**Four-wheel-drive robotic lawn mower**

**Who needs it**
- Owners of small, steep or bumpy gardens, where two-wheel-drive robots slip or get stuck.
- They don't want to bury a boundary wire.

**Work**
- Mow 500 m² within a day, recharging itself.
- Climb 70 % slopes.
- Keep all four wheels on the ground with one wheel on a 50 mm bump.
- Turn round in a 1.4 m passage without tearing turf.
- Cut at least 180 mm wide. Height set remotely, covering 35 to 50 mm.

**Size and handling**
- At most 800 × 550 × 350 mm and 20 kg.
- One person can carry it.

**Must fit**
- Our 20 V slide-on tool battery: 18 V nominal, 4 Ah, 0.7 kg, case 118 × 76 mm, 64.5 mm high over its rails. Changed without tools.
- Our dock: 21 V, 3 A, through two sprung contacts that the mower drives onto.

**Safety and abuse**
- IEC 60335-2-107, with a manual stop on top.
- Blades at rest within 2 s of a stop or of being lifted.
- Survives 300 N on its front, 100 N from someone leaning over a rear wheel, and 150 N on the stop.

**Environment**
- Outdoors all season: sun, rain, wet clippings, garden hose. IP55.

**Business**
- 30,000 a year.
- Factory cost near €450 without dock. Processes and suppliers are open.

## Design

**What the slope and the bumps ask for**

I plan on 17 kg, or 167 N. A 70 % slope is 35°, so the wheels must push 17 × 9.81 × sin 35° = 96 N. The tyres need a grip of 0.7 even with every wheel driving. If only the rear pair drove and carried 60 % of the weight, it would need 0.7 / 0.6 = 1.17, which wet grass won't give. So each wheel gets its own motor, and the tyres get studs.

Four wheels on a rigid frame lift one off at the first bump. Sprung arms would cure that with four sets of pivots. I split the chassis instead: a rear carrier with axle and battery rolls freely ±10° on a lengthwise shaft. The narrowest support is 340 mm between the steering axes, so 340 × sin 10° = 59 mm of bump.

For turning, fixed wheels with skid steering are cheapest. But on the spot they drag all four treads sideways, at a grip of 0.8 with 0.8 × 167 = 134 N, and that tears turf. I steer both front wheels by ±90°, each with its own motor. Turning about the middle of the rear axle takes atan(490/170) = 71°, which no ordinary tie rod linkage gives. The bumper then sweeps a circle of 1.22 m.

**Wheels and drives**

The rear wheels are 220 mm across, on 42 mm planetary gearmotors of 5 N·m rated and 10 peak. A shaft joint can't follow a front wheel through 71°, so the front motors sit in the hubs of 150 mm wheels, at 3.5 N·m rated. Together they push 2 × 5/0.11 + 2 × 3.5/0.075 = 184 N, against the 96 needed. At 43 and 64 rpm both axles run at 0.5 m/s.

The rear rim is PP-GF30, moulded over a splined hub of sintered stainless steel. The hub takes the shaft's hexagon and the wheel screw's clamping. Its eight splines, 2 mm high and about 19 mm long, press the plastic with only 10,000 / 10.5 / (8 × 2 × 19) = 3 MPa at peak torque, against a strength of over 40.

Each front leg is die-cast A380 and hangs on a hollow 20 mm kingpin in two 6804 bearings, 26 mm apart. With half the weight on one wheel and sideways grip of 1, the upper bearing sees 83 × 184.5 / 26 = 590 N and the lower about 670 N, against a static rating of some 2.3 kN. Turning that wheel on the spot needs at most 83 N × 0.031 m = 2.6 N·m; the steering motor is rated at 4. The motor's lead runs up the kingpin's 11 mm bore, and ribs stop the leg at about 96° so that it can't wind up the lead. Leg, kingpin and wheel serve both sides by half a turn, so one die does for two legs. The cost aim decides that.

The kingpins also sense lifting. A floating shell over the whole mower would do it, but that is a second large moulding. Instead each leg slides down 4 mm when unloaded, and takes a ring magnet away from a Hall sensor.

**The rolling joint**

The shaft is a stainless tube, 25 mm outside and 18 inside, so that battery and rear motor leads pass through it. Its weakest loaded section is the 22 mm O-ring groove, 210 mm ahead of the axle. Even with all the weight on the rear wheels, 167 × 210 / 577 mm³ = 61 MPa. 304 yields at about 205; fatigue at the groove's corners is to be worked out. It is clamped in the tub, and the carrier turns on it in two flanged acetal bushes. Rubber buffers end the roll.

**Cutting and the way in for water**

The disc lies between the axles. Three free-swinging 35 × 18 mm blades give 220 mm of cut and fold away from stones, where a rigid bar would pass the blow to the spindle. At 2,800 rpm each pulls outward with 0.003 kg × 293² × 0.0925 m = 24 N. The skirt rides with the blades and ends 4 mm below them; in front it is a comb with 9 mm slots, narrower than a 12 mm test finger.

The blade motor sits in a cup that slides on two rods, through a wiper seal in the tub's floor. An M10 × 1.5 screw moves it ±15 mm. Its lead angle is 3°, so it holds without power. I estimate that lifting needs 63 of the 80 N available, mostly because of the wiper; that is to be tested.

The main board and the lift's motor and gears lie in a tub, under a lid with a 3.5 mm silicone cord squeezed by 0.7 mm. Each cable through the lid or the front wall has its own grommet, the rear leads come in through the shaft, and a membrane vent lets the tub breathe. Computer and satellite module lie above the lid, under the deck, so I buy them coated.

**Front and top**

The bumper has 20 mm of stroke and trips at 2. At 0.5 m/s the mower carries 2.1 J. The springs take about 0.8 J, so the drives must brake with some 75 N over the remaining 18 mm. The guides flare sideways, so a hit on one wing swings the bumper.

The stop button opens two positive-opening switches, and either one shuts off the motors' supply without software. Its skirt lands on the deck after 3 mm, 1 mm before the plungers bottom, so the deck takes the 150 N. Guided only by its pocket, a button pressed on its front or rear rim would tilt, and pass the switches' opening point by just 0.04 mm at worst tolerances. So its stem slides in a sleeve on the deck, 26.5 mm long, inside the spring. With 0.3 mm of play at worst, a press on the left or right rim still sinks the farther switch by 3 − 48 × 0.3 / 26.5 = 2.5 mm, and 2 mm force it open. A stereo camera and a satellite receiver replace the wire.

**Materials at 30,000 a year**

This volume pays for moulds. Most outer covers are ASA for the sun. Tub and carrier are PP-GF30; the cost aim keeps PA6-GF30 for bearing seats, clamp and cutter. The front beam is PA6-GF30 with bored seats, because a cast beam needs a die over 400 mm wide. Legs and motor flanges are cast. Motors, bearings, shaft seals, camera, computer and switches are bought.

**Putting it together**

Rear drives and shaft go into the carrier pan, and the shell closes it. The carrier's shaft slides into the tub and is clamped; then come main board, cutter and lift. Beam, lid and deck are built as one top and screwed on from below. Legs, wheels and blades go on last. A front motor unplugs behind its leg's cover with the tub shut, blades change from below, and the pack slides out behind a latched hatch.

**Against the brief**

- 500 m² a day: met on paper. 72 Wh at 120 W lasts 0.6 h, and 0.22 m × 0.5 m/s covers about 238 m² in that time. Three charges of 4 Ah / 3 A = 1.3 h plus tapering fit in a day, and 3 × 238 = 714 m² leaves some overlap between passes.
- 70 % slope: met in thrust, 184 against 96 N; grip on wet grass is to be tested. Holding still there is missed, without wheel brakes.
- 50 mm bump: met, 59 mm.
- 1.4 m passage: met, 1.22 m. The wider bumper asked for below may take up to 1.35 m, to be checked once it is drawn; turf wear is to be tested.
- Cut: met, 220 mm wide, 30 to 60 mm high. The height is set remotely through the radio and the lift's motor, whose force is to be tested.
- Size: met, 717 × 487 × 310 mm, and 500 mm wide with the front wheels turned by 71°; the wider bumper may add 20 mm of length. Mass: met by estimate, 17 kg, which leaves 3 kg for brakes, rear sensor and wider bumper.
- Battery and dock: the pack fits, 76 × 64.5 mm in a bay of 86 × 71, and needs no tools. The charging circuit suits 21 V and 3 A, but the height and spacing of the dock's contacts are to be asked of the buyer; the mower's stand 141 mm up.
- Carrying: a four-finger pocket under the tail, to be tested at 3 × 167 = 500 N, so that a jerk can't drop the mower on a foot.
- Blade stop on lifting, and with it IEC 60335-2-107: missed, as a raised tail has no sensor of its own.
- IP55, a season of sun and wet clippings, the 2 s from the stop button or a raised front, and the 300, 100 and 150 N loads: to be tested.
- 30,000 a year: the processes suit it.
- €450: not costed; parts, brakes and moulds must be quoted before release. Shared left and right parts, the passive roll joint, the PP-GF30 boxes and the tool battery serve it.

These weak spots stay open. No wheel has a brake: the drivers short the windings, which I estimate lets it creep at 4 cm/s on 40°, and switched off it may roll on slopes over 14°. All four wheel motors need brakes that close without power, as two braked wheels could slide. Room, torque, mass and cost are to be worked out; the rear motors now end 3 mm from the battery bay. A raised tail shows only through the tilt sensor and free-running rear motors. The rear needs its own lift sensor, which stops the blades once its wheels lose their load. The bumper covers the middle 220 mm, so beyond it a front wheel can touch first. It must span both front wheels, 500 mm when turned, and clear them when pushed in, for which it may have to sit 20 mm further forward. It then sweeps at most 2 × √(0.626² + 0.25²) = 1.35 m. Its guides are to be worked out as well: on the present pair, 134 mm apart, a hit on its end would swing that end in by 20 × 317 / 134 = 47 mm, and into the wheel. The blades stop 134 mm inside the mower's side, and 140 mm inside the wider bumper's, so an edge strip stays uncut; whether that will do is a question for the buyer. Pressed at a corner, 34 mm off its middle, the stop button would jam in its sleeve at a friction of 26.5 / (2 × 34) = 0.39, and two ASA faces with dirt between them may reach that; the sleeve needs an acetal liner unless tests show that it slides.

The model that follows has no brakes, rear lift sensor or wider bumper yet. I won't release it before these are in, the stop button has slid freely from every rim, and the pocket has held its 500 N.

design.py (build123d, millimetres) builds the pieces and their assembly, and ends with product, the parts list, where each made piece names the folder of its shop programs. Its other words: bodies: what moves as one, the first standing still; joins: how the copies of a body hold; joints: a tree, each at 0 in the pose drawn; stops: copies that meet at the end of a range; couples: gears, screws, belts and cables; followers: pushed along until they touch; rolls: how it runs on the floor; springs: their two ends; cables: drawn only; order: each copy with the way it comes from, and how far; show: about six seconds of the product at work; along: threaded on before the wire is fixed; limbs: a latch, tab or flap that bends as part of its piece; yearly: how many are made in a year; spec: the ratings, loads, sizes and flows of such a product; drives: what moves each axis; tools: tool points with their payload. Part 1 of 4:

FILE: design.py
"""Four-wheel-drive robotic lawn mower. x forward, y left, z up; the origin is on the ground under the rear axle."""

import functools
import math

from build123d import *


# ---------------------------------------------------------------- axes
WHEELBASE = 490
REAR_R, REAR_W, REAR_Y = 110, 58, 177  # radius over the studs, width, inner face
FRONT_R, FRONT_W, TOWER_Y = 75, 62, 170
FRONT_FACE = 37  # the front wheel's outer face, from the steering axis
AXLE_Z = REAR_R  # the roll axis meets the rear axle
CUT_X, CUT_Z, CUT_R = 300, 45, 110  # spindle, cutting height, blade tips
STEER, ROLL, LIFT = 90, 10, 15  # travel each way
BUMP, PUSH, DROP = 20, 3, 4  # strokes of the bumper, of the stop button, and of a front leg that leaves the ground

# ---------------------------------------------------------------- mouldings
WALL, SKIN, RIB = 3, 2.5, 1.8  # structural walls, covers, ribs
DRAFT, FINE = 1.5, 0.6  # degrees on walls, and on ribs and bosses
GAP = 0.4  # between neighbouring covers


def slope(degrees):
    return math.tan(math.radians(degrees))


def polar(r, degrees):
    return r * math.cos(math.radians(degrees)), r * math.sin(math.radians(degrees))


def both(half):
    """The closed outline whose left half runs from the rear to the front."""
    return [(x, -y, *r) for x, y, *r in half] + half[::-1]


def pairs(spots):
    return [(x, s * y, *rest) for x, y, *rest in spots for s in (1, -1)]


def oblong(x0, x1, y0, y1, r=0):
    return [(x0, y0, r), (x1, y0, r), (x1, y1, r), (x0, y1, r)]


# ---------------------------------------------------------------- shapes that recur
def outline(corners, inset=0, plane=Plane.XY):
    """A polygon of corners (u, v, radius), drawn in by inset."""
    points = [Vector(c[0], c[1]) for c in corners]
    hand = math.copysign(1, sum(a.cross(b).Z for a, b in zip(points, points[1:] + points[:1])))
    turns = []
    for k, here in enumerate(points):
        come, go = (here - points[k - 1]).normalized(), (points[(k + 1) % len(points)] - here).normalized()
        inward = Vector(-come.Y - go.Y, come.X + go.X) * (hand / (1 + come.dot(go)))
        tip, bend = here + inward * inset, math.atan2(come.cross(go).Z, come.dot(go))
        r = corners[k][2] if len(corners[k]) > 2 else 0
        if not r:
            turns.append([tip])
            continue
        r = max(r - inset * math.copysign(1, bend * hand), 0.6)
        back = r * math.tan(abs(bend) / 2)
        turns.append([tip - come * back, tip + (go - come).normalized() * (r / math.cos(bend / 2) - r), tip + go * back])
    edges = []
    for turn, following in zip(turns, turns[1:] + turns[:1]):
        if len(turn) > 1:
            edges.append(Edge.make_three_point_arc(*turn))
        edges.append(Edge.make_line(turn[-1], following[0]))
    return plane * Face(Wire(edges))


def tapered(corners, levels, plane=Plane.XY):
    """A ruled loft of one outline through levels (height, inset)."""
    return Solid.make_loft([outline(corners, inset, plane.offset(h)).outer_wire() for h, inset in levels], ruled=True)


def drafted(corners, wide, narrow, inset=0, draft=DRAFT, plane=Plane.XY):
    """An outline extruded with draft, from the height where it is widest."""
    return tapered(corners, [(wide, inset), (narrow, inset + abs(narrow - wide) * slope(draft))], plane)


def across(corners, inset=0, y0=-300, y1=300):
    """A side profile (x, z, radius) extruded across the mower."""
    return Solid.extrude(outline(corners, inset, Plane.XZ.offset(-y0)), (0, y1 - y0, 0))


def along(corners, inset=0, x0=-200, x1=700):
    """A cross-section (y, z, radius) extruded along the mower."""
    return Solid.extrude(outline(corners, inset, Plane.YZ.offset(x0)), (x1 - x0, 0, 0))


def block(x0, x1, y0, y1, z0, z1):
    return Solid.make_box(abs(x1 - x0), abs(y1 - y0), abs(z1 - z0), Plane((min(x0, x1), min(y0, y1), min(z0, z1))))


def turned(profile, at=(0, 0), plane=Plane.XY):
    """A profile (radius, height, corner radius) revolved about the plane's normal."""
    return plane.location * Pos(*at) * Solid.revolve(outline(profile, 0, Plane.XZ), 360, Axis.Z)


def rod(d, h0, h1, at=(0, 0), draft=0, plane=Plane.XY):
    """A round of diameter d at h0, which grows toward h1 by the draft."""
    return turned([(0, h0), (d / 2, h0), (d / 2 + abs(h1 - h0) * slope(draft), h1), (0, h1)], at, plane)


def tube(bore, d, h0, h1, at=(0, 0), plane=Plane.XY):
    return turned([(bore / 2, h0), (d / 2, h0), (d / 2, h1), (bore / 2, h1)], at, plane)


def common(first, *others):
    for other in others:
        found = first.intersect(other)
        first = Compound(found.solids()) if len(found.solids()) > 1 else found.solids()[0]
    return first


def joined(first, *others):
    return first.fuse(*others).clean().solids()[0]


def without(first, *others):
    found = first.cut(*others).solids()
    return Compound(found) if len(found) > 1 else found[0]


def hollow(outer, inner, *kept):
    """A shell: the room inside is cleared but for the bosses and ribs that are kept."""
    return without(outer, without(inner, *kept) if kept else inner)


def rib(a, b, tip, root, thick=RIB, plane=Plane.XY):
    """A drafted rib from a to b, thinnest at its tip."""
    side = (Vector(*b) - Vector(*a)).normalized().cross(Vector(0, 0, 1)) * (thick / 2)
    corners = [(p[0] + s * side.X, p[1] + s * side.Y) for p, s in ((a, 1), (b, 1), (b, -1), (a, -1))]
    return tapered(corners, [(tip, 0), (root, -abs(tip - root) * slope(FINE))], plane)


def ring(count, r, first=0):
    return [polar(r, first + k * 360 / count) for k in range(count)]


def around(count, shape, first=0):
    return [shape.rotate(Axis.Z, first + k * 360 / count) for k in range(count)]


# thread-forming screws 3.9 and 2.9: boss, pilot hole, clearance hole, well for the head
BIG, SMALL = (8, 3.2, 4.4, 9.5), (6.2, 2.4, 3.3, 7.5)
MAGNET, BUMPER_MAGNET, GLUE_GAP = (6, 3), (10, 10), 0.15  # diameter and height
MAGNET_SEAT = MAGNET[0] + GLUE_GAP
HALL_PITCH, HALL_SENSOR = 24, 4.5  # a Hall board's screws, and its sensor from the line between them
GROMMET_D, LEG_GROMMET_D, VENT_D = 8, 12, 12  # holes; each cable has a grommet of its own


def bosses(spots, tip, root, size=BIG, plane=Plane.XY):
    return [rod(size[0], tip, root, at, FINE, plane) for at in spots]


def pilots(spots, mouth, floor, size=BIG, plane=Plane.XY, draft=FINE):
    """Blind pilot holes with a lead-in."""
    r, way = size[1] / 2, math.copysign(1, floor - mouth)
    profile = [(0, mouth - way * 0.2), (r + 0.6, mouth - way * 0.2), (r, mouth + way * 0.4), (r - abs(floor - mouth) * slope(draft), floor), (0, floor)]
    return [turned(profile, at, plane) for at in spots]


def holes(spots, d, h0, h1, plane=Plane.XY):
    return [rod(d, h0, h1, at, 0, plane) for at in spots]


def wells(spots, foot, mouth, size=BIG):
    """Hollow posts that carry a screw's head near their foot: their outsides, and their bores."""
    way = math.copysign(1, mouth - foot)
    head, r = foot + way * WALL, size[3] / 2
    bore = [(0, foot - way), (size[2] / 2, foot - way), (size[2] / 2, head), (r, head), (r + abs(mouth + way - head) * slope(FINE), mouth + way), (0, mouth + way)]
    return [rod(size[3] + 2 * RIB + 0.4, foot, mouth, at, FINE) for at in spots], [turned(bore, at) for at in spots]


def hall_screws(place):
    """Where the two screws of a Hall board stand."""
    return [(place * Pos(s * HALL_PITCH / 2, 0)).position for s in (1, -1)]


def between(corners, outer, inner, wide, narrow, draft=3):
    """A drafted band along an outline, between two insets."""
    lean = abs(narrow - wide) * slope(draft)
    return without(tapered(corners, [(wide, outer), (narrow, outer + lean)]), tapered(corners, [(wide, inner), (narrow, inner - lean)]))


def foam_ring(corners, wide, thick):
    with BuildPart() as gasket:
        with BuildSketch():
            add(outline(corners))
            add(outline(corners, wide), mode=Mode.SUBTRACT)
        extrude(amount=thick, dir=(0, 0, 1))
    return gasket.part


def left_to_right(make):
    with BuildPart() as right:
        add(make())
        mirror(about=Plane.XZ, mode=Mode.REPLACE)
    return right.part


CUT = Mode.SUBTRACT
SIDEWAYS = Plane((0, 0, 0), x_dir=(-1, 0, 0), z_dir=(0, 1, 0))  # u is -x, v is z, heights are y


# ================================================================ main body
FLOOR_Z, BAND_Z, FLANGE_Z, RIM_Z, LID_Z = 82, 169, 192.5, 197, 200
FLOOR_TOP = FLOOR_Z + WALL
BAND_HALF = [(180, 109, 8), (388, 124, 20), (436, 77, 25), (506, 77, 14), (534, 58, 10)]
BAND = both(BAND_HALF)
TUB = both([(x, y, r) for (x, y, _), r in zip(BAND_HALF, (34, 40, 12, 30, 30))])
FLANGE = 17  # from the band in to the tub's own wall
BAND_SLOTS, BAND_SLOT = (208, 264, 288), (9, 2.5)  # small slots in the band's lower edge: length and height
CORD, CORD_IN, GROOVE_W, GROOVE_DEEP = 3.5, 15.5, 4.2, 2.8  # lid seal and its groove


def band_y(x, inset):
    (x0, y0, _), (x1, y1, _) = BAND_HALF[:2]
    return y0 + (x - x0) * (y1 - y0) / (x1 - x0) - inset


def tub_wall(z):
    """How far the tub's wall lies inside the band at that height."""
    return FLANGE + (RIM_Z - z) * slope(DRAFT)


RIM_SCREWS = pairs([(190, 99), (248, band_y(248, 8.5)), (312, band_y(312, 8.5)), (381, band_y(381, 8.5)), (525, 53)]) + [(525.5, 0)]
BEAM_SCREWS = pairs([(416, 85), (450, 68.5), (480, 68.5)])
SIDE_SCREWS = [(x, band_y(x, 9.5)) for x in (215, 280, 350)]
BEAM_PEGS, PEG_D = pairs([(465, 68.5)]), 5  # they locate beam and lid on the tub
RING_END, CLAMP_X, CLAMP_HALF = 214, 234, 15  # the roll shaft passes a closed ring in the rear wall, and lies in a cradle ahead of it
CLAMP_SCREWS, CRADLE_END, WEB_Y = pairs([(CLAMP_X - 10, 19), (CLAMP_X + 10, 19)]), CLAMP_X + CLAMP_HALF, 29
CLAMP_T, CLAMP_GAP = 5, 0.3  # the clamp stands clear of its bosses, so that it squeezes the shaft
SHAFT_D, SEAL_D, RING_BORE = 25, 35, 25.1  # roll shaft, its seal in the carrier, and the ring
BUFFER_X, BUFFER_Y, BUFFER_H, BUFFER_STEM, CARRIER_NOSE_Z = 183, 66, 4, 5, 140
BUFFERS = pairs([(BUFFER_X, BUFFER_Y)])
ROLL_STOP_X, ROLL_STOP_W, ROLL_STOP_T = 181.6, 14, 1.6  # place, width and thickness of a roll stop's cross-bar, a tongue of the band's skirt
WIPER_Z, WIPER_D, WELL_TOP = 94, 84, 101
WIPER_UNDER = 1  # the wiper's lip faces the cutter, and is so much smaller than the cup
RODS, ROD_D, ROD_L, ROD_SEAT = [(CUT_X - 30, 44), (CUT_X + 30, 44)], 8, 90, 103
LEAD_AT, LEAD_FOOT = (CUT_X, 53.5), 103
FRAME_LEGS, FRAME_FOOT = [(252, 72), (346, 78)], 103
BOARD_X, BOARD_L, BOARD_W, BOARD_Z, BOARD_T = 423, 154, 100, 112, 1.6
BOARD_HOLES = pairs([(-71, 44), (0, 44), (71, 44)])
NOSE_SCREWS = [(s * y, z) for y, z in ((28, 104), (36, 146)) for s in (1, -1)]  # y, z
NOSE_WAYS = [(y, 132) for y in (16, 0, -16)]  # y, z


def tub_body(d=0):
    return drafted(TUB, RIM_Z + d, FLOOR_Z + d, FLANGE + d)


def inside_front_wall(z):
    return BAND_HALF[-1][0] - tub_wall(z) - WALL


def nose_seat(z):
    """The upright pad, on the leaning front wall, on which the seal of a nose screw lies."""
    return inside_front_wall(z - 12)


def roll_stop(side):
    """A T-shaped rib on the rear wall, whose slanted foot lies flat on the middle of a buffer at the end of the roll."""
    foot = Pos(0, 0, AXLE_Z) * Rot(side * ROLL, 0, 0) * Pos(BUFFER_X, side * BUFFER_Y, CARRIER_NOSE_Z + BUFFER_H - AXLE_Z)
    x, y, tip = ROLL_STOP_X, foot.position.Y, foot.position.Z - 2
    web = rib((x, y), (202, y), tip, FLANGE_Z + 1, WALL)
    bar = rib((x, y - ROLL_STOP_W / 2), (x, y + ROLL_STOP_W / 2), tip, BAND_Z + 1, ROLL_STOP_T)
    return common(joined(web, bar), foot * block(-30, 30, -30, 30, 0, 60))


def tub_holes():
    """What the two side cores form: the ring's bore with its lead-in at the rear, the nose's screws and cable ways at the front."""
    r, mouth = RING_BORE / 2, BAND_HALF[0][0] + tub_wall(AXLE_Z)
    rear = turned([(0, 150), (r + 0.9, 150), (r + 0.7, mouth + 0.4), (r, mouth + 2), (r, RING_END + 0.5), (0, RING_END + 0.5)], (0, AXLE_Z), Plane.YZ)
    return rear, holes(NOSE_SCREWS, BIG[2], 508, 560, Plane.YZ) + holes(NOSE_WAYS, GROMMET_D, 508, 560, Plane.YZ)


def shaft_stand():
    """The ring and the cradle on their common foot, and the pockets that core the foot out from below."""
    r = RING_BORE / 2 + WALL
    arch = [(-r - 0.6, FLOOR_Z), (r + 0.6, FLOOR_Z), (r, AXLE_Z + r, r - 0.4), (-r, AXLE_Z + r, r - 0.4)]
    side = [(190, FLOOR_Z), (CRADLE_END + 0.4, FLOOR_Z), (CRADLE_END, AXLE_Z - 0.5), (RING_END, AXLE_Z - 0.5), (RING_END - 0.3, AXLE_Z + r + 1), (190, AXLE_Z + r + 1)]
    ends = [203, RING_END - 1, CLAMP_X - 5, CRADLE_END - 0.4]
    pockets = [drafted(oblong(x0, x1 - 2.4, -r + 1.6, r - 1.6, 1.5), FLOOR_Z - 1, AXLE_Z - 5, 0, FINE) for x0, x1 in zip(ends, ends[1:])]
    return common(along(arch), across(side)), [without(pocket, rod(RING_BORE + 2 * SKIN, 190, 260, (0, AXLE_Z), 0, Plane.YZ)) for pocket in pockets]


def make_chassis_tub():
    centre, board = (CUT_X, 0), [(BOARD_X + x, y) for x, y in BOARD_HOLES]
    (stand, pockets), brace = shaft_stand(), CLAMP_SCREWS[-1][0]
    with BuildPart() as tub:
        # the band: a flange with a skirt, and ribs and bosses between skirt and wall
        webs = [rib((x, s * 80), (x, s * 130), BAND_Z + 1, FLANGE_Z + 1) for x in (232, 264, 296, 331, 366) for s in (1, -1)]
        add(hollow(tapered(BAND, [(RIM_Z, 0), (BAND_Z, 0.5)]), drafted(BAND, BAND_Z - 1, FLANGE_Z, 2.6, 1), *webs))
        add(bosses(pairs(SIDE_SCREWS), BAND_Z, FLANGE_Z + 1))
        add([roll_stop(side) for side in (1, -1)])
        add([rib((x, s * band_y(x, 3.4)), (x, s * 130), BAND_Z + BAND_SLOT[1], BAND_Z - 1, BAND_SLOT[0]) for x in BAND_SLOTS for s in (1, -1)], mode=CUT)
        add(tub_body())
        # the room, less all that stands on its floor
        kept = [rod(WIPER_D + 2 * WALL, WELL_TOP, FLOOR_Z, centre, 1)]
        kept += [rod(ROD_D + 5, ROD_SEAT, FLOOR_Z, at, FINE) for at in RODS] + [rod(11, LEAD_FOOT, FLOOR_Z, LEAD_AT, FINE)]
        kept += bosses(CLAMP_SCREWS, AXLE_Z - CLAMP_GAP, FLOOR_Z) + bosses(FRAME_LEGS, FRAME_FOOT, FLOOR_Z) + bosses(board, BOARD_Z, FLOOR_Z, SMALL)
        kept += [stand] + [common(rib((190, y), (260, y), 160, FLOOR_Z, 1.4), across([(190, 80), (brace, 80), (brace, WELL_TOP - 1), (190, 158)])) for y in (WEB_Y, -WEB_Y)]
        kept += [rib((brace, s * 15), (brace, s * (WEB_Y + 8)), WELL_TOP - 1, FLOOR_Z, 2.2) for s in (1, -1)] + [rib((brace, y), (CUT_X - 38, y), WELL_TOP - 1, FLOOR_Z, 2.2) for y in (19, -19)]
        kept += [rib(a, b, FLOOR_TOP + 10, FLOOR_Z) for a, b in (((CUT_X + 40, 0), (530, 0)), ((388, -120), (388, 120)), ((458, -70), (458, 70)), ((CUT_X, -40), (CUT_X, -120)), ((brace, 19), (brace, 120)), ((brace, -19), (brace, -120)))]
        kept += [rib((x, s * band_y(x, 27)), (x, s * 130), FLANGE_Z - 6, FLOOR_Z, 1.2) for x in (brace, 364) for s in (1, -1)]
        kept += [across([(nose_seat(z) - 16 * slope(0.3), z - 16), (nose_seat(z) + 5 * slope(0.3), z + 5), (540, z + 5), (540, z - 16)], 0, y - 4.5, y + 4.5) for y, z in NOSE_SCREWS]
        add(without(tub_body(WALL), *kept), mode=CUT)
        # the cutter's well with the wiper's seat, and the shaft's bed
        r = WIPER_D / 2
        add(turned([(0, FLOOR_Z - 1), (r + 0.2, FLOOR_Z - 1), (r - 0.1, WIPER_Z - WALL), (r - 3, WIPER_Z - WALL), (r - 3, WIPER_Z), (r, WIPER_Z), (r, WELL_TOP - 0.6), (r + 1, WELL_TOP + 0.4), (0, WELL_TOP + 0.4)], centre), mode=CUT)
        add(holes([(0, AXLE_Z)], SHAFT_D, RING_END - 1, CRADLE_END + 1, Plane.YZ) + pockets, mode=CUT)
        add(without(tapered(TUB, [(RIM_Z - GROOVE_DEEP, CORD_IN - GROOVE_W / 2), (RIM_Z + 1, CORD_IN - GROOVE_W / 2 - 0.1)]), tapered(TUB, [(RIM_Z - 4, CORD_IN + GROOVE_W / 2), (RIM_Z + 2, CORD_IN + GROOVE_W / 2 + 0.15)])), mode=CUT)
        rear, front = tub_holes()
        add([rear] + front + holes(RIM_SCREWS + BEAM_SCREWS, BIG[2], FLANGE_Z - 1, RIM_Z + 1) + holes(BEAM_PEGS, PEG_D + 0.2, FLANGE_Z - 1, RIM_Z + 1) + pilots(pairs(SIDE_SCREWS), BAND_Z, FLANGE_Z + 1)
            + pilots(CLAMP_SCREWS, AXLE_Z - CLAMP_GAP, FLOOR_TOP) + pilots(FRAME_LEGS, FRAME_FOOT, FLOOR_TOP) + pilots(board, BOARD_Z, FLOOR_TOP + 2, SMALL)
            + pilots(RODS, ROD_SEAT, FLOOR_TOP, (0, ROD_D - 0.08), draft=0) + pilots([LEAD_AT], LEAD_FOOT, FLOOR_TOP, (0, 6.5)), mode=CUT)
    return tub.part


def make_lid_seal():
    r = CORD / 2
    with BuildPart() as seal:
        add(tapered(TUB, [(0, CORD_IN - 0.7), (1, CORD_IN - r), (CORD - 1, CORD_IN - r), (CORD, CORD_IN - 0.7)]))
        add(tapered(TUB, [(0, CORD_IN + 0.7), (1, CORD_IN + r), (CORD - 1, CORD_IN + r), (CORD, CORD_IN + 0.7)]), mode=CUT)
    return seal.part


DECK_POSTS = [(pairs([(218, 68)]), 272), (pairs([(372, 84)]), 258), (pairs([(504, 30)]), 246)]  # places and height
LID_WAYS = {**{f"{side} {lead}": (x, s * y) for side, s in (("left", 1), ("right", -1)) for lead, x, y in (("front", 385, 46), ("steering", 385, 62), ("leg sensor", 371, 54))},
            "stop": (346, -80), "keypad": (330, -80), "computer": (312, -80)}  # cable grommets
VENT_AT = (264, -80)
UPSTAND_X, UPSTAND_Z, PIP_H = 338, 264, 14  # the bosses of the rim screws
SPREADER_X, SPREADER_HOLES, MODULE_Z = 266, pairs([(-44, 48), (44, 48)]), 214
GNSS_X, GNSS_HOLES = 362, pairs([(-25, 25), (25, 25)])


def make_tub_lid():
    modules = [(SPREADER_X + x, y) for x, y in SPREADER_HOLES] + [(GNSS_X + x, y) for x, y in GNSS_HOLES]
    with BuildPart() as lid:
        add(drafted(BAND, LID_Z, RIM_Z, 1.6))
        wall = without(drafted(BAND, LID_Z, UPSTAND_Z, 0.4, FINE), tapered(BAND, [(LID_Z - 1, 3.7), (UPSTAND_Z + 1, 3)]))
        add(common(wall, across([(170, 190), (UPSTAND_X + 2, 190), (UPSTAND_X, 270), (170, 270)])))
        add(bosses(RIM_SCREWS, LID_Z + PIP_H, LID_Z - 1) + bosses(modules, MODULE_Z, LID_Z - 1, SMALL))
        add([rib((x, -band_y(x, 2.5)), (x, band_y(x, 2.5)), LID_Z + 8, LID_Z - 1) for x in (236, 292)] + [rib((182.5, y), (398, y), LID_Z + 7, LID_Z - 1) for y in (36, -36)])
        posts = [wells(spots, top, RIM_Z) for spots, top in DECK_POSTS]
        add([post for outsides, _ in posts for post in outsides])
        add([bore for _, bores in posts for bore in bores] + pilots(RIM_SCREWS, RIM_Z, LID_Z + PIP_H - 2) + pilots(modules, MODULE_Z, LID_Z, SMALL)
            + holes(BEAM_SCREWS, BIG[2], RIM_Z - 1, LID_Z + 1) + holes(BEAM_PEGS, PEG_D + 0.2, RIM_Z - 1, LID_Z + 1)
            + holes(LID_WAYS.values(), GROMMET_D, RIM_Z - 1, LID_Z + 1) + holes([VENT_AT], VENT_D, RIM_Z - 1, LID_Z + 1), mode=CUT)
    return lid.part


DECK_FRONT = 537
DECK = both([(159, 115, 7), (384, 131, 40), (414, 127, 40), (DECK_FRONT, 67, 16)])
SPINE = both([(10, 63, 12), (168, 94, 60), (346, 119)])
SHOULDER_Z, TOP_Z = 290, 298
HOOD_X, HOOD_Z, HOOD_FALL = 340, 284, 5.5  # the hood's lower edge: its start, and degrees of fall
DECK_EDGE = [(-40, 281), (156, 261), (266, 261, 12), (332, 205), (333, LID_Z), (620, LID_Z)]
HOOD_SCREWS, HOOD_PAD = pairs([(368, 48), (432, 66), (490, 44)]), 3.7
HANDLE_SCREWS, HANDLE_SEAT = pairs([(54, 54), (122, 58)]), 279
GRIP, GRIP_TOP = oblong(32, 62, -42, 42, 9), TOP_Z - SKIN - 0.2  # a pocket for four fingers under the tail
PANEL_X, PANEL_SCREWS = 285, pairs([(-26, 43), (26, 43)])
KEYBOARD_HOLES, KEYBOARD_Z, KEY_WAY = pairs([(-22, 30), (22, 30)]), TOP_Z + 1, (PANEL_X - 36, -2)
STOP_X, STOP_TOP, STOP_FLOOR = 156, 309, 281.5
STOP_FOOT, STOP_SLEEVE, STOP_PLAY = 276, 302.5, 0.2  # the sleeve that keeps the button level: its lower and upper end, and the play of the stem
STOP = oblong(-25, 25, -30, 30, 11)
SWITCHES, SWITCH_EARS, SWITCH_Z, STOP_DRAINS = pairs([(STOP_X, 18)]), [(12, 0), (-12, 0)], 273, pairs([(STOP_X - 16, 9), (STOP_X + 16, 9)])
PUSHER_Z = STOP_FLOOR + PUSH + 0.8  # the button's ribs touch the plungers at rest
PRETRAVEL, FORCED_OPEN, PLUNGER_TRAVEL = 0.8, 2, 4  # mm from rest at which a stop switch opens, is forced open if its contact sticks, and bottoms
RAIN_STUDS = pairs([(84, 6)])
CAMERA_Z, CAMERA_WINDOW = 235, oblong(-37, 37, -11, 11, 3)


def hood_edge(x):
    return HOOD_Z - (x - HOOD_X) * slope(HOOD_FALL)


def hood_seat(x):
    """The level top of the pad on which a boss of the hood stands."""
    return round(hood_edge(x) + 0.7, 1)


@functools.cache
def deck_body(d=0):
    wall = [(z, d + (z - LID_Z) * slope(DRAFT)) for z in (LID_Z - 10 - d, SHOULDER_Z - 2 - d * 0.6)]
    shoulders = tapered(DECK, wall + [(SHOULDER_Z - d, wall[1][1] + 2 - d * 0.4)])
    spine = tapered(SPINE, [(250 - d, d), (TOP_Z - 2 - d * 0.6, d + 1.3), (TOP_Z - d, d + 3.3 - d * 0.4)])
    side = [(-20, 150), (600, 150), (600, hood_edge(600)), (HOOD_X - 1, hood_edge(HOOD_X - 1)), (HOOD_X - 3, 320), (-20, 320)]
    return common(joined(shoulders, spine), across(side, d))


def under_deck():
    """All that lies below the deck's lower edge, and the notch through which the front beam passes."""
    return [across(DECK_EDGE + [(620, 100), (-40, 100)]), drafted(BEAM, LID_Z - 5, BEAM_TOP + 2, -1.5, 1)]


CAMERA_PLACE = Pos(DECK_FRONT - (CAMERA_Z - LID_Z) * slope(DRAFT), 0, CAMERA_Z) * Rot(0, -DRAFT, 0)


def camera_way():
    return Pos(CAMERA_PLACE.position) * drafted(CAMERA_WINDOW, 60, -4, -1, 1, Plane.YZ)


def grip(d=0):
    """The handle's finger pocket, d outside its face."""
    return tapered(GRIP, [(260, -d - 0.4), (GRIP_TOP - SKIN - 3 + d * 0.6, 0.4 - d), (GRIP_TOP - SKIN + d, 3.4 - d * 0.6)])


def make_deck():
    pocket = lambda d: Pos(STOP_X, 0, 0) * tapered(STOP, [(STOP_FLOOR - d, -0.4 - d), (TOP_Z + 2, -0.7 - d)])
    ears = [(x + u, y) for x, y in SWITCHES for u, _ in SWITCH_EARS]
    board = [(PANEL_X + x, y) for x, y in KEYBOARD_HOLES]
    with BuildPart() as deck:
        kept = [pocket(SKIN), rod(12, STOP_FOOT, STOP_FLOOR, (STOP_X, 0), FINE), rib((STOP_X - 25, 0), (STOP_X + 25, 0), STOP_FOOT + 0.5, STOP_FLOOR, 1.4)]
        kept += bosses(HANDLE_SCREWS, HANDLE_SEAT, TOP_Z) + bosses(ears, SWITCH_Z, STOP_FLOOR, SMALL) + bosses(board, TOP_Z - 10, TOP_Z, SMALL)
        kept += [boss for spots, top in DECK_POSTS for boss in bosses(spots, top, TOP_Z)]
        kept += [rod(9, hood_seat(x) - HOOD_PAD, TOP_Z, (x, y), 2) for x, y in HOOD_SCREWS]
        kept += [rib((x, -140), (x, 140), z, TOP_Z, 1.4) for x, z in ((104, 286), (200, 280), (236, 280), (400, 266), (462, 260))]
        kept += [rib((x0, y), (x1, y), 287, TOP_Z, 1.4) for x0, x1 in ((0, GRIP[0][0] - SKIN - 0.2), (GRIP[1][0] + SKIN + 0.2, 104)) for y in (24, -24)]
        add(hollow(deck_body(), deck_body(SKIN), *kept))
        add([rod(9, hood_seat(x), hood_seat(x) - 2, (x, y), 2) for x, y in HOOD_SCREWS] + bosses(board + [(PANEL_X + KEYS_X, 0)], KEYBOARD_Z, TOP_Z - 1, SMALL))
        add(under_deck() + [pocket(0), camera_way()], mode=CUT)
        add(rod(11.4, STOP_SLEEVE, STOP_FLOOR - 1, (STOP_X, 0), FINE))  # the stop button's sleeve, inside its spring
        add(pilots(HANDLE_SCREWS, HANDLE_SEAT, TOP_Z - SKIN) + pilots(ears, SWITCH_Z, STOP_FLOOR - 1, SMALL) + pilots(board, KEYBOARD_Z, TOP_Z - 8.3, SMALL)
            + [hole for spots, top in DECK_POSTS for x, y in spots for hole in pilots([(x, y)], top, min(TOP_Z, hood_edge(x)) - SKIN - 0.5)]
            + [rod(SMALL[2], hood_seat(x) - 5, hood_seat(x) + 1, (x, y)) for x, y in HOOD_SCREWS]
            + holes([(PANEL_X + x, y) for x, y in PANEL_SCREWS] + RAIN_STUDS, SMALL[2], TOP_Z - 4, TOP_Z + 1) + holes([KEY_WAY], 18, TOP_Z - 4, TOP_Z + 1)
            + [rod(BIG[0] + STOP_PLAY, STOP_FOOT - 1, STOP_SLEEVE + 1, (STOP_X, 0), FINE)] + holes(SWITCHES + STOP_DRAINS, 6, STOP_FLOOR - 4, STOP_FLOOR + 1), mode=CUT)
    return deck.part


HOOD = both([(HOOD_X, 126.5, 8), (384, 129.5, 40), (414, 125.5, 40), (DECK_FRONT - 1, 66, 16)])
HOOD_TOP, HOOD_CROWN = 298, 1100


def hood_top(x, y):
    return HOOD_TOP - HOOD_CROWN + math.sqrt(HOOD_CROWN ** 2 - (x - HOOD_X + 10) ** 2 - y ** 2)


def hood_body(d=0):
    crown = Pos(HOOD_X - 10, 0, HOOD_TOP - HOOD_CROWN) * Rot(0, 90, 0) * Solid.make_sphere(HOOD_CROWN - d)
    return common(drafted(HOOD, 258 - d, 305, d - 0.6, 2), crown)


def under_hood():
    return across([(250, hood_edge(250)), (620, hood_edge(620)), (620, 150), (250, 150)])


def make_hood():
    with BuildPart() as hood:
        add(hood_body())
        fillet(hood.faces().filter_by(GeomType.SPHERE).edges(), 2.5)
        add(without(hood_body(SKIN), *[rod(SMALL[0], hood_seat(x), HOOD_TOP + 2, (x, y), FINE) for x, y in HOOD_SCREWS]), mode=CUT)
        add([under_hood()] + [hole for x, y in HOOD_SCREWS for hole in pilots([(x, y)], hood_seat(x), hood_top(x, y) - SKIN, SMALL)], mode=CUT)
    return hood.part


HANDLE = both([(13.4, 59.9, 9), (178.5, 92.2, 3)])
HANDLE_SIDE, HANDLE_TOP = [(-10, 279.5), (73, 267, 20), (98, 255.5, 20), (200, 250), (200, 320), (-10, 320)], 283
DRAINS = pairs([(170, 60)])  # rain that drops through the floor of the stop button's pocket runs out here


def handle_body(d=0):
    return common(drafted(HANDLE, HANDLE_TOP + d, 240, d + 0.9), across(HANDLE_SIDE, d))


def handle_notch():  # for the stop button and its lead
    return drafted(oblong(170, 190, -38, 38), HANDLE_TOP + 1, UPSTAND_Z, 0, 5)


def make_handle():
    outsides, bores = wells(HANDLE_SCREWS, HANDLE_SEAT, 245)
    with BuildPart() as handle:
        add(hollow(handle_body(), handle_body(SKIN), *outsides))
        add(common(grip(SKIN), across(HANDLE_SIDE, 1)))
        add(bores + [grip(), handle_notch()] + holes(DRAINS, 5, 245, 260), mode=CUT)
    return handle.part


PANEL, PANEL_TOP = oblong(-50, 50, -57, 57, 16), 309
PANEL_FOAM, PANEL_RIM = 1.5, 1  # its gasket, free and squeezed
KEYS_X, KEY_D, DISPLAY_X = -4, 10, 13
KEYS, WINDOW, GLASS = [(KEYS_X, y) for y in (-24, -8, 8, 24)], (9, 26), (14, 32, 1)  # the display's window and its cover glass


def make_keypad_panel():
    high = PANEL_TOP - TOP_Z
    with BuildPart() as panel:
        outer = tapered(PANEL, [(PANEL_RIM, 0), (4, 0.12), (high - 2, 5), (high, 11)])
        add(hollow(outer, tapered(PANEL, [(-1, SKIN), (3, SKIN + 0.15), (high - 4, 6.4), (high - SKIN, 11.4)])))
        add(bosses(PANEL_SCREWS, 0, high - 1, SMALL))
        add(pilots(PANEL_SCREWS, 0, high - SKIN, SMALL) + holes(KEYS, KEY_D + 0.6, high - 4, high + 1), mode=CUT)
        with BuildSketch(Plane.XY.offset(high)), Locations((DISPLAY_X, 0)):
            RectangleRounded(GLASS[0] + 0.3, GLASS[1] + 0.3, 1.1)
        extrude(amount=-GLASS[2], mode=CUT)
        with BuildSketch(Plane.XY.offset(high)), Locations((DISPLAY_X, 0)):
            RectangleRounded(*WINDOW, 1)
        extrude(amount=-SKIN, mode=CUT)
    return panel.part


def make_panel_gasket():
    return foam_ring(PANEL, WALL, PANEL_FOAM)


MAT_SQUEEZE = 0.8  # the mat's rim is squeezed between board and panel, and seals round the keys
MAT_FOOT = KEYBOARD_Z + BOARD_T - TOP_Z - MAT_SQUEEZE


def make_key_mat():
    under, foot, plan = PANEL_TOP - TOP_Z - SKIN, MAT_FOOT, oblong(KEYS_X - 8, KEYS_X + 8, -33, 33, 3)
    with BuildPart() as mat:
        add(hollow(drafted(plan, foot, under, 0, 1), drafted(plan, foot - 1, under - 1.3, 1.5, 1)))
        add([turned([(0, under - 1), (KEY_D / 2, under - 1), (KEY_D / 2 - 0.1, under + SKIN + 0.5, 1), (0, under + SKIN + 0.5)], at) for at in KEYS])
        add([rod(6, under - 0.55, under - 2, at, 3) for at in KEYS], mode=CUT)  # 0.3 clear of each switch
    return mat.part


def make_stop_button():
    skirt, stem = STOP_FLOOR + PUSH, STOP_FOOT
    body = lambda d: tapered(STOP, [(skirt - d, d), (STOP_TOP - 2 - d * 0.6, d + 0.45), (STOP_TOP - d, d + 2.5 - d * 0.4)])
    with BuildPart() as button:
        add(hollow(body(0), body(SKIN)))
        add(bosses([(0, 0)], stem, STOP_TOP - 1))
        for _, y in SWITCHES:  # a cross of ribs over each switch
            add([rib((-u, y - v), (u, y + v), PUSHER_Z, STOP_TOP - 1, 1.3) for u, v in ((4, 0), (0, 4))])
        add(pilots([(0, 0)], stem, STOP_TOP - SKIN), mode=CUT)
    return button.part


# the camera housing, about the middle of its window in the deck's front wall; x points ahead
LENSES, LENS_D, CAMERA_FACE = [(28, 0), (-28, 0)], 15, 13
CAMERA_SCREWS, CAMERA_PEGS = pairs([(10, 6), (-10, 6)]), pairs([(34.7, 8.7), (-34.7, 8.7)])  # the pegs stand in the window's corners
CAMERA_SIDE = [(-10, -46.6), (6, -46, 2), (9.5, -21), (15.5, -18), (15.5, -14), (CAMERA_FACE, -12), (CAMERA_FACE, 9), (27, 10.5), (27, 15, 1.5), (-10, 22)]
CAMERA_FRONT = [(-41, -60), (41, -60), (42, -20), (46, -13), (46, 40), (-46, 40), (-46, -13), (-42, -20)]
CHEEK = [(12, -9), (16.5, -1, 6), (26, 4, 5), (26.6, 11), (12, 11)]  # the visor reaches down beside each lens


def make_camera_housing():
    room = [(-11, -44), (3.8, -43.6), (7.2, -19.5), (CAMERA_FACE - SKIN, -17), (CAMERA_FACE - SKIN, 11.6), (20, 12.4), (20, 13.6), (-11, 19.6)]
    with BuildPart() as housing:
        outer = common(across(CAMERA_SIDE), drafted(CAMERA_FRONT, 0, 30, 0, 3, Plane.YZ))
        inner = common(across(room), drafted(CAMERA_FRONT, -1, 30, SKIN, 3, Plane.YZ))
        add(hollow(outer, inner))
        add(without(common(across(CHEEK), drafted(CAMERA_FRONT, 0, 30, 0, 3, Plane.YZ)), drafted(oblong(-43, 43, -30, 30), 30, 0, 0, 1, Plane.YZ)))
        add(bosses(CAMERA_SCREWS, -SKIN, CAMERA_FACE - 1, SMALL, Plane.YZ) + [rod(3.6, 0.4 - SKIN, CAMERA_FACE - 1, at, FINE, Plane.YZ) for at in CAMERA_PEGS])
        add([turned([(0, 12), (10.5, 12), (9.5, CAMERA_FACE + 1.5), (0, CAMERA_FACE + 1.5)], at, Plane.YZ) for at in LENSES])  # bezels
        add([drafted(oblong(-13, 13, z - 2, z + 2, 1.9), x - 2, x + 1.2, 0, 5, Plane.YZ) for x, z in ((9.2, -23.5), (6.5, -42))])  # the two raised ovals
        add([drafted(oblong(y - 1.8, y + 1.8, -41, -26, 1.7), 11, 2, 0, 2, Plane.YZ) for y in (31, -31)], mode=CUT)  # vent slits
        add(pilots(CAMERA_SCREWS, -SKIN, CAMERA_FACE - SKIN, SMALL, Plane.YZ) + holes(LENSES, LENS_D - 3, 9, 16, Plane.YZ) + holes(LENSES, LENS_D + 0.1, CAMERA_FACE, 16, Plane.YZ), mode=CUT)
    return housing.part


NOSE_X, NOSE_WALL, NOSE_BACK, NOSE_LOW, NOSE_TOP = 586, 569, 520, 542, 187
NOSE_FRONT = [(-78, 124), (-46, 124), (-46, 156), (-12, 156), (-12, 125), (12, 125), (12, 156), (46, 156), (46, 124), (78, 124), (78, NOSE_TOP + 0.5, 3), (-78, NOSE_TOP + 0.5, 3)]
BUMPER_X, BUMPER_BACK = 606, 574
CHIN_X, CHIN_FOOT, CHIN_TOP, CHIN_HALF = BUMPER_BACK - BUMP, 86, 125, 83  # the wall on which the bumper's stroke ends
NOSE_STEP = 155
NOSE_LOWER = [(-CHIN_HALF, CHIN_FOOT, 3), (CHIN_HALF, CHIN_FOOT, 3), (CHIN_HALF, NOSE_STEP, 3), (70, NOSE_STEP), (70, 163), (-70, 163), (-70, NOSE_STEP), (-CHIN_HALF, NOSE_STEP, 3)]
GUIDES, GUIDE_BOLT, GUIDE_FLARE = [(67, 98), (-67, 98)], (8, 60), 4  # y, z; shoulder screws ISO 7379; each guide flares, so that a hit on one wing swings the bumper
GUIDE_END, SPRING_Z = NOSE_BACK, 97
SPRING_SPOTS, SPIGOT = [(42, SPRING_Z), (-42, SPRING_Z)], (11.6, 8, 9)  # outside, bore, length
STUD_Y, STUD_Z = 22, 141
BUMPER_HALL = Pos(CHIN_X - SKIN - 1, 0, SPRING_Z + HALL_SENSOR) * Rot(0, -90, 0) * Rot(0, 0, -90)  # its sensor lies on the magnet's axis


def nose_body(d=0):
    side = [(500, 60), (NOSE_X, 60), (NOSE_X, 159, 4), (565, NOSE_TOP - 1, 4), (565, 200), (500, 200)]
    upper = common(drafted(NOSE_FRONT, NOSE_BACK - d, 590, d, 1, Plane.YZ), across(side, d), tapered(both([(480, 110), (563, 110), (NOSE_X + 1, 46)]), [(60, d), (200, d)]))
    step = [(500, 60), (CHIN_X, 60), (CHIN_X, CHIN_TOP), (NOSE_WALL, CHIN_TOP + 0.4), (NOSE_WALL, 200), (500, 200)]
    lower = common(drafted(NOSE_LOWER, NOSE_LOW - d, NOSE_WALL + 1, d, 1, Plane.YZ), across(step, d), tapered(both([(480, 90), (552, 90), (580, 62)]), [(60, d), (200, d)]))
    return joined(upper, lower)


def behind_nose():
    """What is cleared behind the nose: below its upper part, and where the tub's band lies."""
    return [across([(480, 60), (NOSE_LOW, 60), (NOSE_LOW, NOSE_STEP + 0.5), (480, NOSE_STEP + 2)]), drafted(oblong(-50.4, 50.4, 140, 160.4), 480, NOSE_LOW, 0, 1, Plane.YZ),
            tapered(BAND, [(BAND_Z - 2, -GAP), (LID_Z, -GAP)])]


def guide(at, d=0):
    """The bore for a shoulder screw, d outside its face: close above and below, and flaring sideways from its throat."""
    r, ends = GUIDE_BOLT[0] / 2 + 0.12 + d, []
    for x, wide, high in ((GUIDE_END, 0.5, 0), (CHIN_X - d / 2, 0.5 + GUIDE_FLARE, 0.3)):
        ends.append(outline(oblong(at[0] - r - wide, at[0] + r + wide, at[1] - r - high, at[1] + r + high, r - 0.3), 0, Plane.YZ.offset(x)).outer_wire())
    return Solid.make_loft(ends, ruled=True)


def spigots(tip, root):
    """The tubes that centre the bumper's springs."""
    outside, bore, _ = SPIGOT
    return [without(rod(outside, tip, root, at, FINE, Plane.YZ), rod(bore, root, tip, at, FINE, Plane.YZ)) for at in SPRING_SPOTS]


def make_nose():
    hall, board = [(at.Y, at.Z) for at in hall_screws(BUMPER_HALL)], BUMPER_HALL.position.X
    posts = [(at, BAND_HALF[-1][0] - tub_wall(at[1] + 4.5), NOSE_WALL if at[1] > CHIN_TOP else CHIN_X) for at in NOSE_SCREWS]
    with BuildPart() as nose:
        add(hollow(nose_body(), nose_body(SKIN)))
        add(behind_nose(), mode=CUT)
        add([rod(8.6, end - 1, wall - 1, at, FINE, Plane.YZ) for at, end, wall in posts] + [guide(at, SKIN) for at in GUIDES] + spigots(CHIN_X + SPIGOT[2], CHIN_X - 1))
        # ribs behind the chin wall carry a blow from its ends and from the guides to the screw posts
        ribs = [rib((y, CHIN_FOOT + 1.4), (y, CHIN_TOP + 1), NOSE_LOW, CHIN_X - 1, 1.4, Plane.YZ) for y, _ in GUIDES + NOSE_SCREWS[:2]]
        for (y, z), post in zip(GUIDES, NOSE_SCREWS):
            ribs += [rib(post, (y, z), GUIDE_END + 1, CHIN_X - 1, 1.6, Plane.YZ), rib((y, z), (math.copysign(CHIN_HALF - 1.6, y), z), NOSE_LOW, CHIN_X - 1, 1.4, Plane.YZ)]
        room = tapered(both([(GUIDE_END + 1, 34), (GUIDE_END + 11, 48), (GUIDE_END + 11, 90), (CHIN_X, 90)]), [(60, 0), (200, 0)])  # leaves the way to the tub's rim screws free
        add([common(web, room) for web in ribs])
        add(bosses(hall, board, CHIN_X - 1, SMALL, Plane.YZ) + bosses(hall, board + 10.2, CHIN_X - 1, SMALL, Plane.YZ))
        add(tub_body(), mode=CUT)
        add([rod(4.6, end + 17, wall + 1, at, FINE, Plane.YZ) for at, end, wall in posts] + [hole for at, end, _ in posts for hole in pilots([at], end - 0.2, end + 14, BIG, Plane.YZ)]
            + pilots(hall, board, board + 8.6, SMALL, Plane.YZ) + [guide(at) for at in GUIDES] + holes([(STUD_Y, STUD_Z), (-STUD_Y, STUD_Z)], 3.4, NOSE_WALL - 4, NOSE_WALL + 1, Plane.YZ), mode=CUT)
    return nose.part


CONTACT_T, CONTACT_W, CONTACT_FOOT, CONTACT_BLADE, CONTACT_BEND = 0.8, 24, (10, 7), 16, 1  # foot: from the stud to the blade, and the other way


def make_charging_contact():
    """The foot lies on z = 0 about its stud; the blade stands up at +x."""
    t, r, (fore, aft) = CONTACT_T, CONTACT_BEND, CONTACT_FOOT
    with BuildPart() as contact:
        add(across([(-aft, 0), (fore, 0, r + t), (fore, CONTACT_BLADE), (fore - t, CONTACT_BLADE), (fore - t, t, r), (-aft, t)], 0, -CONTACT_W / 2, CONTACT_W / 2))
        fillet(contact.edges().filter_by(lambda e: abs(e.length - t) < 0.01 and (e.center().X < 0.01 - aft or e.center().Z > CONTACT_BLADE - 0.01)), 2)
        Hole(1.7)
    return contact.part


SPRING_SEAT, GUIDE_FOOT, GUIDE_INSERT = BUMPER_X - SKIN, GUIDE_END + GUIDE_BOLT[1], (8.6, 12.5)  # the tapered M6 inserts' small end and length
BUMPER_HALF = [(57, 85, 4), (86, 72, 4), (110, 72, 5), (110, 124, 5), (58, 124, 3), (44, 109, 3)]
BUMPER_FRONT = BUMPER_HALF + [(-y, z, r) for y, z, r in BUMPER_HALF[::-1]]


def bumper_body(d=0):
    plan = both([(540, 130), (591.5, 130), (BUMPER_X, 56, 10)])
    return common(drafted(BUMPER_FRONT, BUMPER_BACK - d, BUMPER_X + 1, d, plane=Plane.YZ), tapered(plan, [(50, d), (140, d)]))


def make_bumper():
    (magnet, deep), (insert, long), middle = BUMPER_MAGNET, GUIDE_INSERT, (0, SPRING_Z)
    with BuildPart() as bumper:
        add(bumper_body())
        fillet(bumper.faces().filter_by(lambda f: f.normal_at().X > 0.9).edges().filter_by(lambda e: e.bounding_box().size.Y > 0.5 or abs(e.center().Y) > 100), 1.8)
        kept = [rod(magnet + 3.2, BUMPER_BACK + 0.5, BUMPER_X, middle, FINE, Plane.YZ)] + [rod(insert + 5.4, GUIDE_FOOT, BUMPER_X, at, FINE, Plane.YZ) for at in GUIDES]
        kept += [rib((y, 60), (y, 130), BUMPER_BACK + 6, BUMPER_X, 1.4, Plane.YZ) for y in (-90, -26, 26, 90)]
        kept += [rib((y, 60), (y, 130), GUIDE_FOOT + 2, BUMPER_X, 1.4, Plane.YZ) for y, _ in GUIDES] + [rib((y, z), (y * 1.8, z), GUIDE_FOOT + 2, BUMPER_X, 1.4, Plane.YZ) for y, z in GUIDES]
        add(without(bumper_body(SKIN), *kept), mode=CUT)
        add(across([(BUMPER_X - 2.2, 86.2), (BUMPER_X + 1.2, 86.3), (BUMPER_X + 1.2, 87.6), (BUMPER_X - 1, 94), (BUMPER_X - 2.2, 94)], 0, -52, 52))  # the lip along its lower edge
        add(spigots(SPRING_SEAT - SPIGOT[2], SPRING_SEAT + 0.5))
        add([rod(d, floor, GUIDE_FOOT - 1, at, 1, Plane.YZ) for at in GUIDES for d, floor in ((insert - 0.08, GUIDE_FOOT + long), (insert - 1.2, BUMPER_X - 5.8))]
            + [rod(magnet + GLUE_GAP, BUMPER_BACK + 0.5 + deep, BUMPER_BACK, middle, FINE, Plane.YZ), rod(magnet - 1.4, SPRING_SEAT, BUMPER_BACK, middle, FINE, Plane.YZ)], mode=CUT)
    return bumper.part


SIDE_Z, SIDE_Y, SIDE_FRONT, SIDE_INNER = 61, 232, 386, 135
DIMPLE, SIDE_TAB = oblong(356, 370, 192, 201, 2), oblong(149, 160, SIDE_Y - 2, SIDE_Y + 0.2)
SIDE_PAD, SIDE_RIB, SIDE_RIBS = 4.2, 6.5, (166, 183, 248, 315)  # a thick strip under the band, a rib each side of a screw, and further ribs


@functools.cache
def side_body(d=0):
    section = [(40, 20), (SIDE_Y + 1, 20), (SIDE_Y - 1, 129, 9), (172, BAND_Z, 14), (40, BAND_Z)]
    side = [(112.4, 20), (114, 84, 10), (129, 126, 20), (131, 200), (500, 200), (500, 20)]
    plan = [(60, 30), (60, 260), (333, 260), (SIDE_FRONT, 215, 5), (SIDE_FRONT + 6, 30)]
    shell = common(along(section, d), across(side, d), drafted(plan, SIDE_Z - 5 - d, 175, d))
    rail = common(along([(215, 30), (SIDE_Y + 7.6, 30), (SIDE_Y + 6.8, 71), (215, 71 + 35)], d), drafted([(150, 221), (174, 242), (306, 242), (358, 221)], SIDE_Z - 5 - d, 110, d))
    return joined(shell, rail)


def inboard_of_side():
    """The room of carrier and tub."""
    plan = [(100, 0), (100, SIDE_INNER), (170, SIDE_INNER), (179, 112), (179, 94), (215, 94), (215, 80), (420, 80), (420, 0)]
    return [drafted(plan, 175, 40, 0, 1), drafted(TUB, RIM_Z, 40, FLANGE - 0.2)]


def make_left_side_cover():
    with BuildPart() as cover:
        ribs = [rib((x, 60), (x, 240), 121, BAND_Z, 1.1) for x in [*SIDE_RIBS, *[x + u for x, _ in SIDE_SCREWS for u in (SIDE_RIB, -SIDE_RIB)]]]
        strip = drafted(oblong(SIDE_RIBS[0], SIDE_FRONT + 10, 60, SIDE_INNER + 10), BAND_Z, BAND_Z - SIDE_PAD)
        add(hollow(side_body(), side_body(SKIN), strip, *ribs))
        # two guard ribs on the front face, each on a foot
        add([common(rib((SIDE_FRONT - 2, y), (SIDE_FRONT + 7, y), top, SIDE_Z, 2.4), without(block(300, 420, 150, 230, 0, 200), side_body(1))) for y, top in ((203, 134), (174, 158))])
        add([drafted(oblong(SIDE_FRONT - 0.4, SIDE_FRONT + 10, y - 8, y + 8, 2), SIDE_Z, SIDE_Z + WALL) for y in (203, 174)])
        add([block(0, 500, 0, 300, 0, SIDE_Z), *inboard_of_side()] + holes(SIDE_SCREWS, BIG[2], BAND_Z - SIDE_PAD - 1, BAND_Z + 1), mode=CUT)
        add(without(drafted(DIMPLE, BAND_Z, 140, -0.5, 2), side_body(0.8)), mode=CUT)
        add(drafted(SIDE_TAB, SIDE_Z, SIDE_Z - 2.5, 0, 3))
    return cover.part


def make_right_side_cover():
    return left_to_right(make_left_side_cover)


# ================================================================ steering towers, legs and front wheels
TOWER_AT = (WHEELBASE, TOWER_Y)
TOWER_R, TOWER_Z, TOWER_STEP, CAP_R, TOWER_TOP = 48, 196, 240, 35, 276
FLANK_BACK, FLANK_FORE = 137, -23  # where the tower's two flanks face, degrees from ahead
LEDGE, LEDGE_TOP = [(322, 112), (331, 138, 4), (458, 196), (458, 112)], 206
TOWER_SCREWS = [(436, 150), (492, 116)]
BEAM_TOP, BEAM_RIB_TOP = 232, 223
LOW_BEARING, TOP_BEARING, BEARING_W, BEARING_D, BEARING_BORE = 181, 207, 7, 32, 20  # 6804
TUBE_FOOT, STEER_SEAT, STEER_EARS = 174, 231, ring(3, 32.5, 90)
LEG_SENSOR_AT, LEG_SENSOR_R, LEG_SENSOR_Z = 165, 19.5, 219  # degrees from ahead, the sensor's distance from the steering axis, and its board's seat

LEG_HALL = {side: Pos(WHEELBASE, s * TOWER_Y, LEG_SENSOR_Z) * Rot(0, 0, s * LEG_SENSOR_AT - 90) * Pos(0, LEG_SENSOR_R + HALL_SENSOR) for side, s in (("left", 1), ("right", -1))}


def round_end(r, back, fore):
    """The left tower's round end and its two flanks, which run inboard for the given lengths."""
    step = (FLANK_BACK - FLANK_FORE) / 2
    far = r / math.cos(math.radians(step / 2))
    spot = lambda a, b=(0, 0): (TOWER_AT[0] + a[0] + b[0], TOWER_AT[1] + a[1] + b[1])
    return [spot(polar(r, FLANK_BACK), polar(back, FLANK_BACK + 90)), (*spot(polar(far, FLANK_BACK - step / 2)), r - 0.3),
            (*spot(polar(far, FLANK_FORE + step / 2)), r - 0.3), spot(polar(r, FLANK_FORE), polar(fore, FLANK_FORE - 90))]


TOWER = round_end(TOWER_R, 140, 125)
BEAM_LEFT = [(*c[:2], c[2] if len(c) > 2 else 12) for c in round_end(TOWER_R - 3.6, 78.5, 97)]
BEAM = BEAM_LEFT + [(x, -y, r) for x, y, r in BEAM_LEFT[::-1]]


@functools.cache
def tower_body(d=0):
    cap = turned([(0, TOWER_STEP - 10), (CAP_R - d + 0.2, TOWER_STEP - 10), (CAP_R - d - 1.8, TOWER_TOP - d, 4 - d), (0, TOWER_TOP - d)], TOWER_AT)
    lower = tapered(TOWER, [(TOWER_Z - d, d - d * slope(2)), (TOWER_STEP - 1 - d * 0.7, d + 1.5), (TOWER_STEP - d, d + 2.5 - d * 0.3)])
    return joined(lower, cap, drafted(LEDGE, TOWER_Z - d, LEDGE_TOP - d, d, 4))


def beside_deck():
    return drafted(DECK, LID_Z - 10, 250, -GAP - 10 * slope(DRAFT))


def make_left_tower():
    with BuildPart() as tower:
        add(hollow(tower_body(), tower_body(SKIN), *bosses(TOWER_SCREWS, LID_Z + WALL, TOWER_STEP)))
        add([beside_deck()] + pilots(TOWER_SCREWS, LID_Z + WALL, TOWER_STEP - SKIN), mode=CUT)
    return tower.part


def make_right_tower():
    return left_to_right(make_left_tower)


BEAM_SEAT = BEARING_D - 0.02  # N7
# ribs that cross on the slant take the legs' twist; each cell that rain can reach has a drain
BEAM_RIBS = [((406, 90), (450, 68.5)), ((450, 68.5), (493, 68.5)), ((406, 0), (450, 68.5)), ((450, 68.5), (491.5, 0)), ((416, 85), TOWER_AT), ((450, 68.5), (458, 133)),
             ((406, 142), (484, 68.5)), ((458, 133), (438, 175)), ((458, 133), (521, 133)), ((509, 133), TOWER_AT)]
BEAM_DRAINS, DRAIN_D = [(414, 116), (432, 135), (436, 92), (447, 113), (484, 98), (488, 143), (464, 81), (463, 146), (514, 142)], 5
SPOKES, CELL_DRAINS = (30, 90, 150, 210, 330), ((30, 0), (30, 60), (31, 110), (34, 180))  # degrees about the kingpin; distance and degrees
# Just past full lock a rib in the leg's collar meets a curved wall under the beam, so that the leg can't wind up its motor's lead
LOCK_WALL, LOCK_HALF, LOCK_FOOT = (32.3, 35.5), 22, 180  # radii at its root, degrees each side of inboard, lower edge
LOCK_RIBS, LOCK_RIB, LOCK_TOP = (30, 150), (31, 4.4), 188  # degrees about the kingpin; inner radius and thickness at the foot; top


def lock_wall():
    """About the steering axis; its middle lies along +x."""
    (inner, outer), lean = LOCK_WALL, (LID_Z - LOCK_FOOT) * slope(FINE)
    band = turned([(inner + lean, LOCK_FOOT), (outer - lean, LOCK_FOOT), (outer, LID_Z), (outer, LID_Z + 1), (inner, LID_Z + 1), (inner, LID_Z)])
    return common(band, drafted([(0, 0), polar(TOWER_R, -LOCK_HALF), polar(TOWER_R, LOCK_HALF)], LID_Z + 1, LOCK_FOOT - 1))


def beam_moulding():
    towers, r, top = pairs([TOWER_AT]), BEARING_D / 2, TOP_BEARING + BEARING_W
    about = lambda spots: pairs([(WHEELBASE + x, TOWER_Y + y) for x, y in spots])
    posts, hall = about(STEER_EARS), [(at.X, at.Y) for place in LEG_HALL.values() for at in hall_screws(place)]
    boards = [place * drafted(oblong(-17, 17, -9, 30), 10, -0.8, 0, 1) for place in LEG_HALL.values()]
    gusset = common(rib((0, 0), (36, 0), TUBE_FOOT, LID_Z + 1, 1.8), across([(r, TUBE_FOOT + 3), (35, LID_Z - 4), (35.3, LID_Z + 1), (r, LID_Z + 1)]))
    with BuildPart() as beam:
        kept = [rod(BEARING_D + 6, BEAM_RIB_TOP, LID_Z, at, FINE) for at in towers] + bosses(BEAM_SCREWS, LID_Z + 15, LID_Z)
        kept += [rib(a, b, BEAM_RIB_TOP, LID_Z, 2) for ends in BEAM_RIBS for a, b in zip(*[pairs([end]) for end in ends])]
        kept += [rib(at, end, BEAM_RIB_TOP, LID_Z, 2) for way in SPOKES for at, end in zip(towers, about([polar(TOWER_R - 2.6, way)]))]
        add(hollow(drafted(BEAM, LID_Z, BEAM_TOP, 0, FINE), tapered(BEAM, [(LID_Z + WALL, 3.8), (BEAM_TOP + 1, 3.3)]), *[without(shape, *boards) for shape in kept]))
        add(bosses(posts, STEER_SEAT, LID_Z + 1) + bosses(hall, LEG_SENSOR_Z, LID_Z + 1, SMALL) + [rod(BEARING_D + 6, TUBE_FOOT, LID_Z + 1, at, FINE) for at in towers])
        add([Pos(*at) * web for at in towers for web in around(6, gusset, 30)])
        add([Pos(*at) * lock_wall().rotate(Axis.Z, inboard) for at, inboard in zip(towers, (-90, 90))])
        add([turned([(0, FLANGE_Z + 0.5), (PEG_D / 2 - 0.7, FLANGE_Z + 0.5), (PEG_D / 2 - 0.06, FLANGE_Z + 1.5), (PEG_D / 2, LID_Z + 0.5), (0, LID_Z + 0.5)], at) for at in BEAM_PEGS])
        low, high = LOW_BEARING + BEARING_W - 0.3, TOP_BEARING + 0.3  # the seats keep stock for boring
        bore = [(0, TUBE_FOOT - 0.4), (r + 1, TUBE_FOOT - 0.4), (r - 0.3, TUBE_FOOT + 0.9), (r - 0.5, low), (r - 1.3, low), (r - 1.5, LID_Z),
                (r - 1.4, high), (r - 0.5, high), (r - 0.3, top - 0.8), (r + 0.5, top + 0.2), (r + 0.7, BEAM_RIB_TOP + 1), (0, BEAM_RIB_TOP + 1)]
        add([turned(bore, at) for at in towers] + pilots(posts, STEER_SEAT, LID_Z + WALL) + pilots(BEAM_SCREWS, LID_Z, LID_Z + 13) + pilots(hall, LEG_SENSOR_Z, LID_Z + WALL, SMALL)
            + holes(pairs(TOWER_SCREWS), BIG[2], LID_Z - 1, LID_Z + 4) + holes(pairs(BEAM_DRAINS) + about([polar(*spot) for spot in CELL_DRAINS]), DRAIN_D, LID_Z - 1, LID_Z + 4), mode=CUT)
    return beam.part


def make_front_beam():
    with BuildPart() as beam:
        add(beam_moulding())
        for z0, z1 in ((TUBE_FOOT - 1, LOW_BEARING + BEARING_W), (TOP_BEARING, TOP_BEARING + BEARING_W + 1)):
            add(holes(pairs([TOWER_AT]), BEAM_SEAT, z0, z1), mode=CUT)
    return beam.part


# The kingpin slides in its bearings. The mower stands on its land
KINGPIN_D, KINGPIN_BORE, KINGPIN_TOP = BEARING_BORE - 0.04, 11, STEER_SEAT + 5
HEAD_Z, HEAD_TOP, HEAD_D, LAND_D = 162, 173, 28, 22
SLOT_W, LOW_SLOT, TOP_SLOT, LEG_SCREWS, LEG_TAP = 7, 171.5, 221.5, ring(4, 10, 45), 7.3
TANG_SLOT = SLOT_W + 0.3  # the top slot slides freely on the steering motor's tang at any angle, greased
CLIP_Z, CLIP_GROOVE, CLIP_T = TOP_BEARING + BEARING_W + DROP, (19, 1.3), 1.2  # DIN 471 for a shaft of 20
RING_MAGNET = (BEARING_BORE, 28, 2)  # bore, outside, height
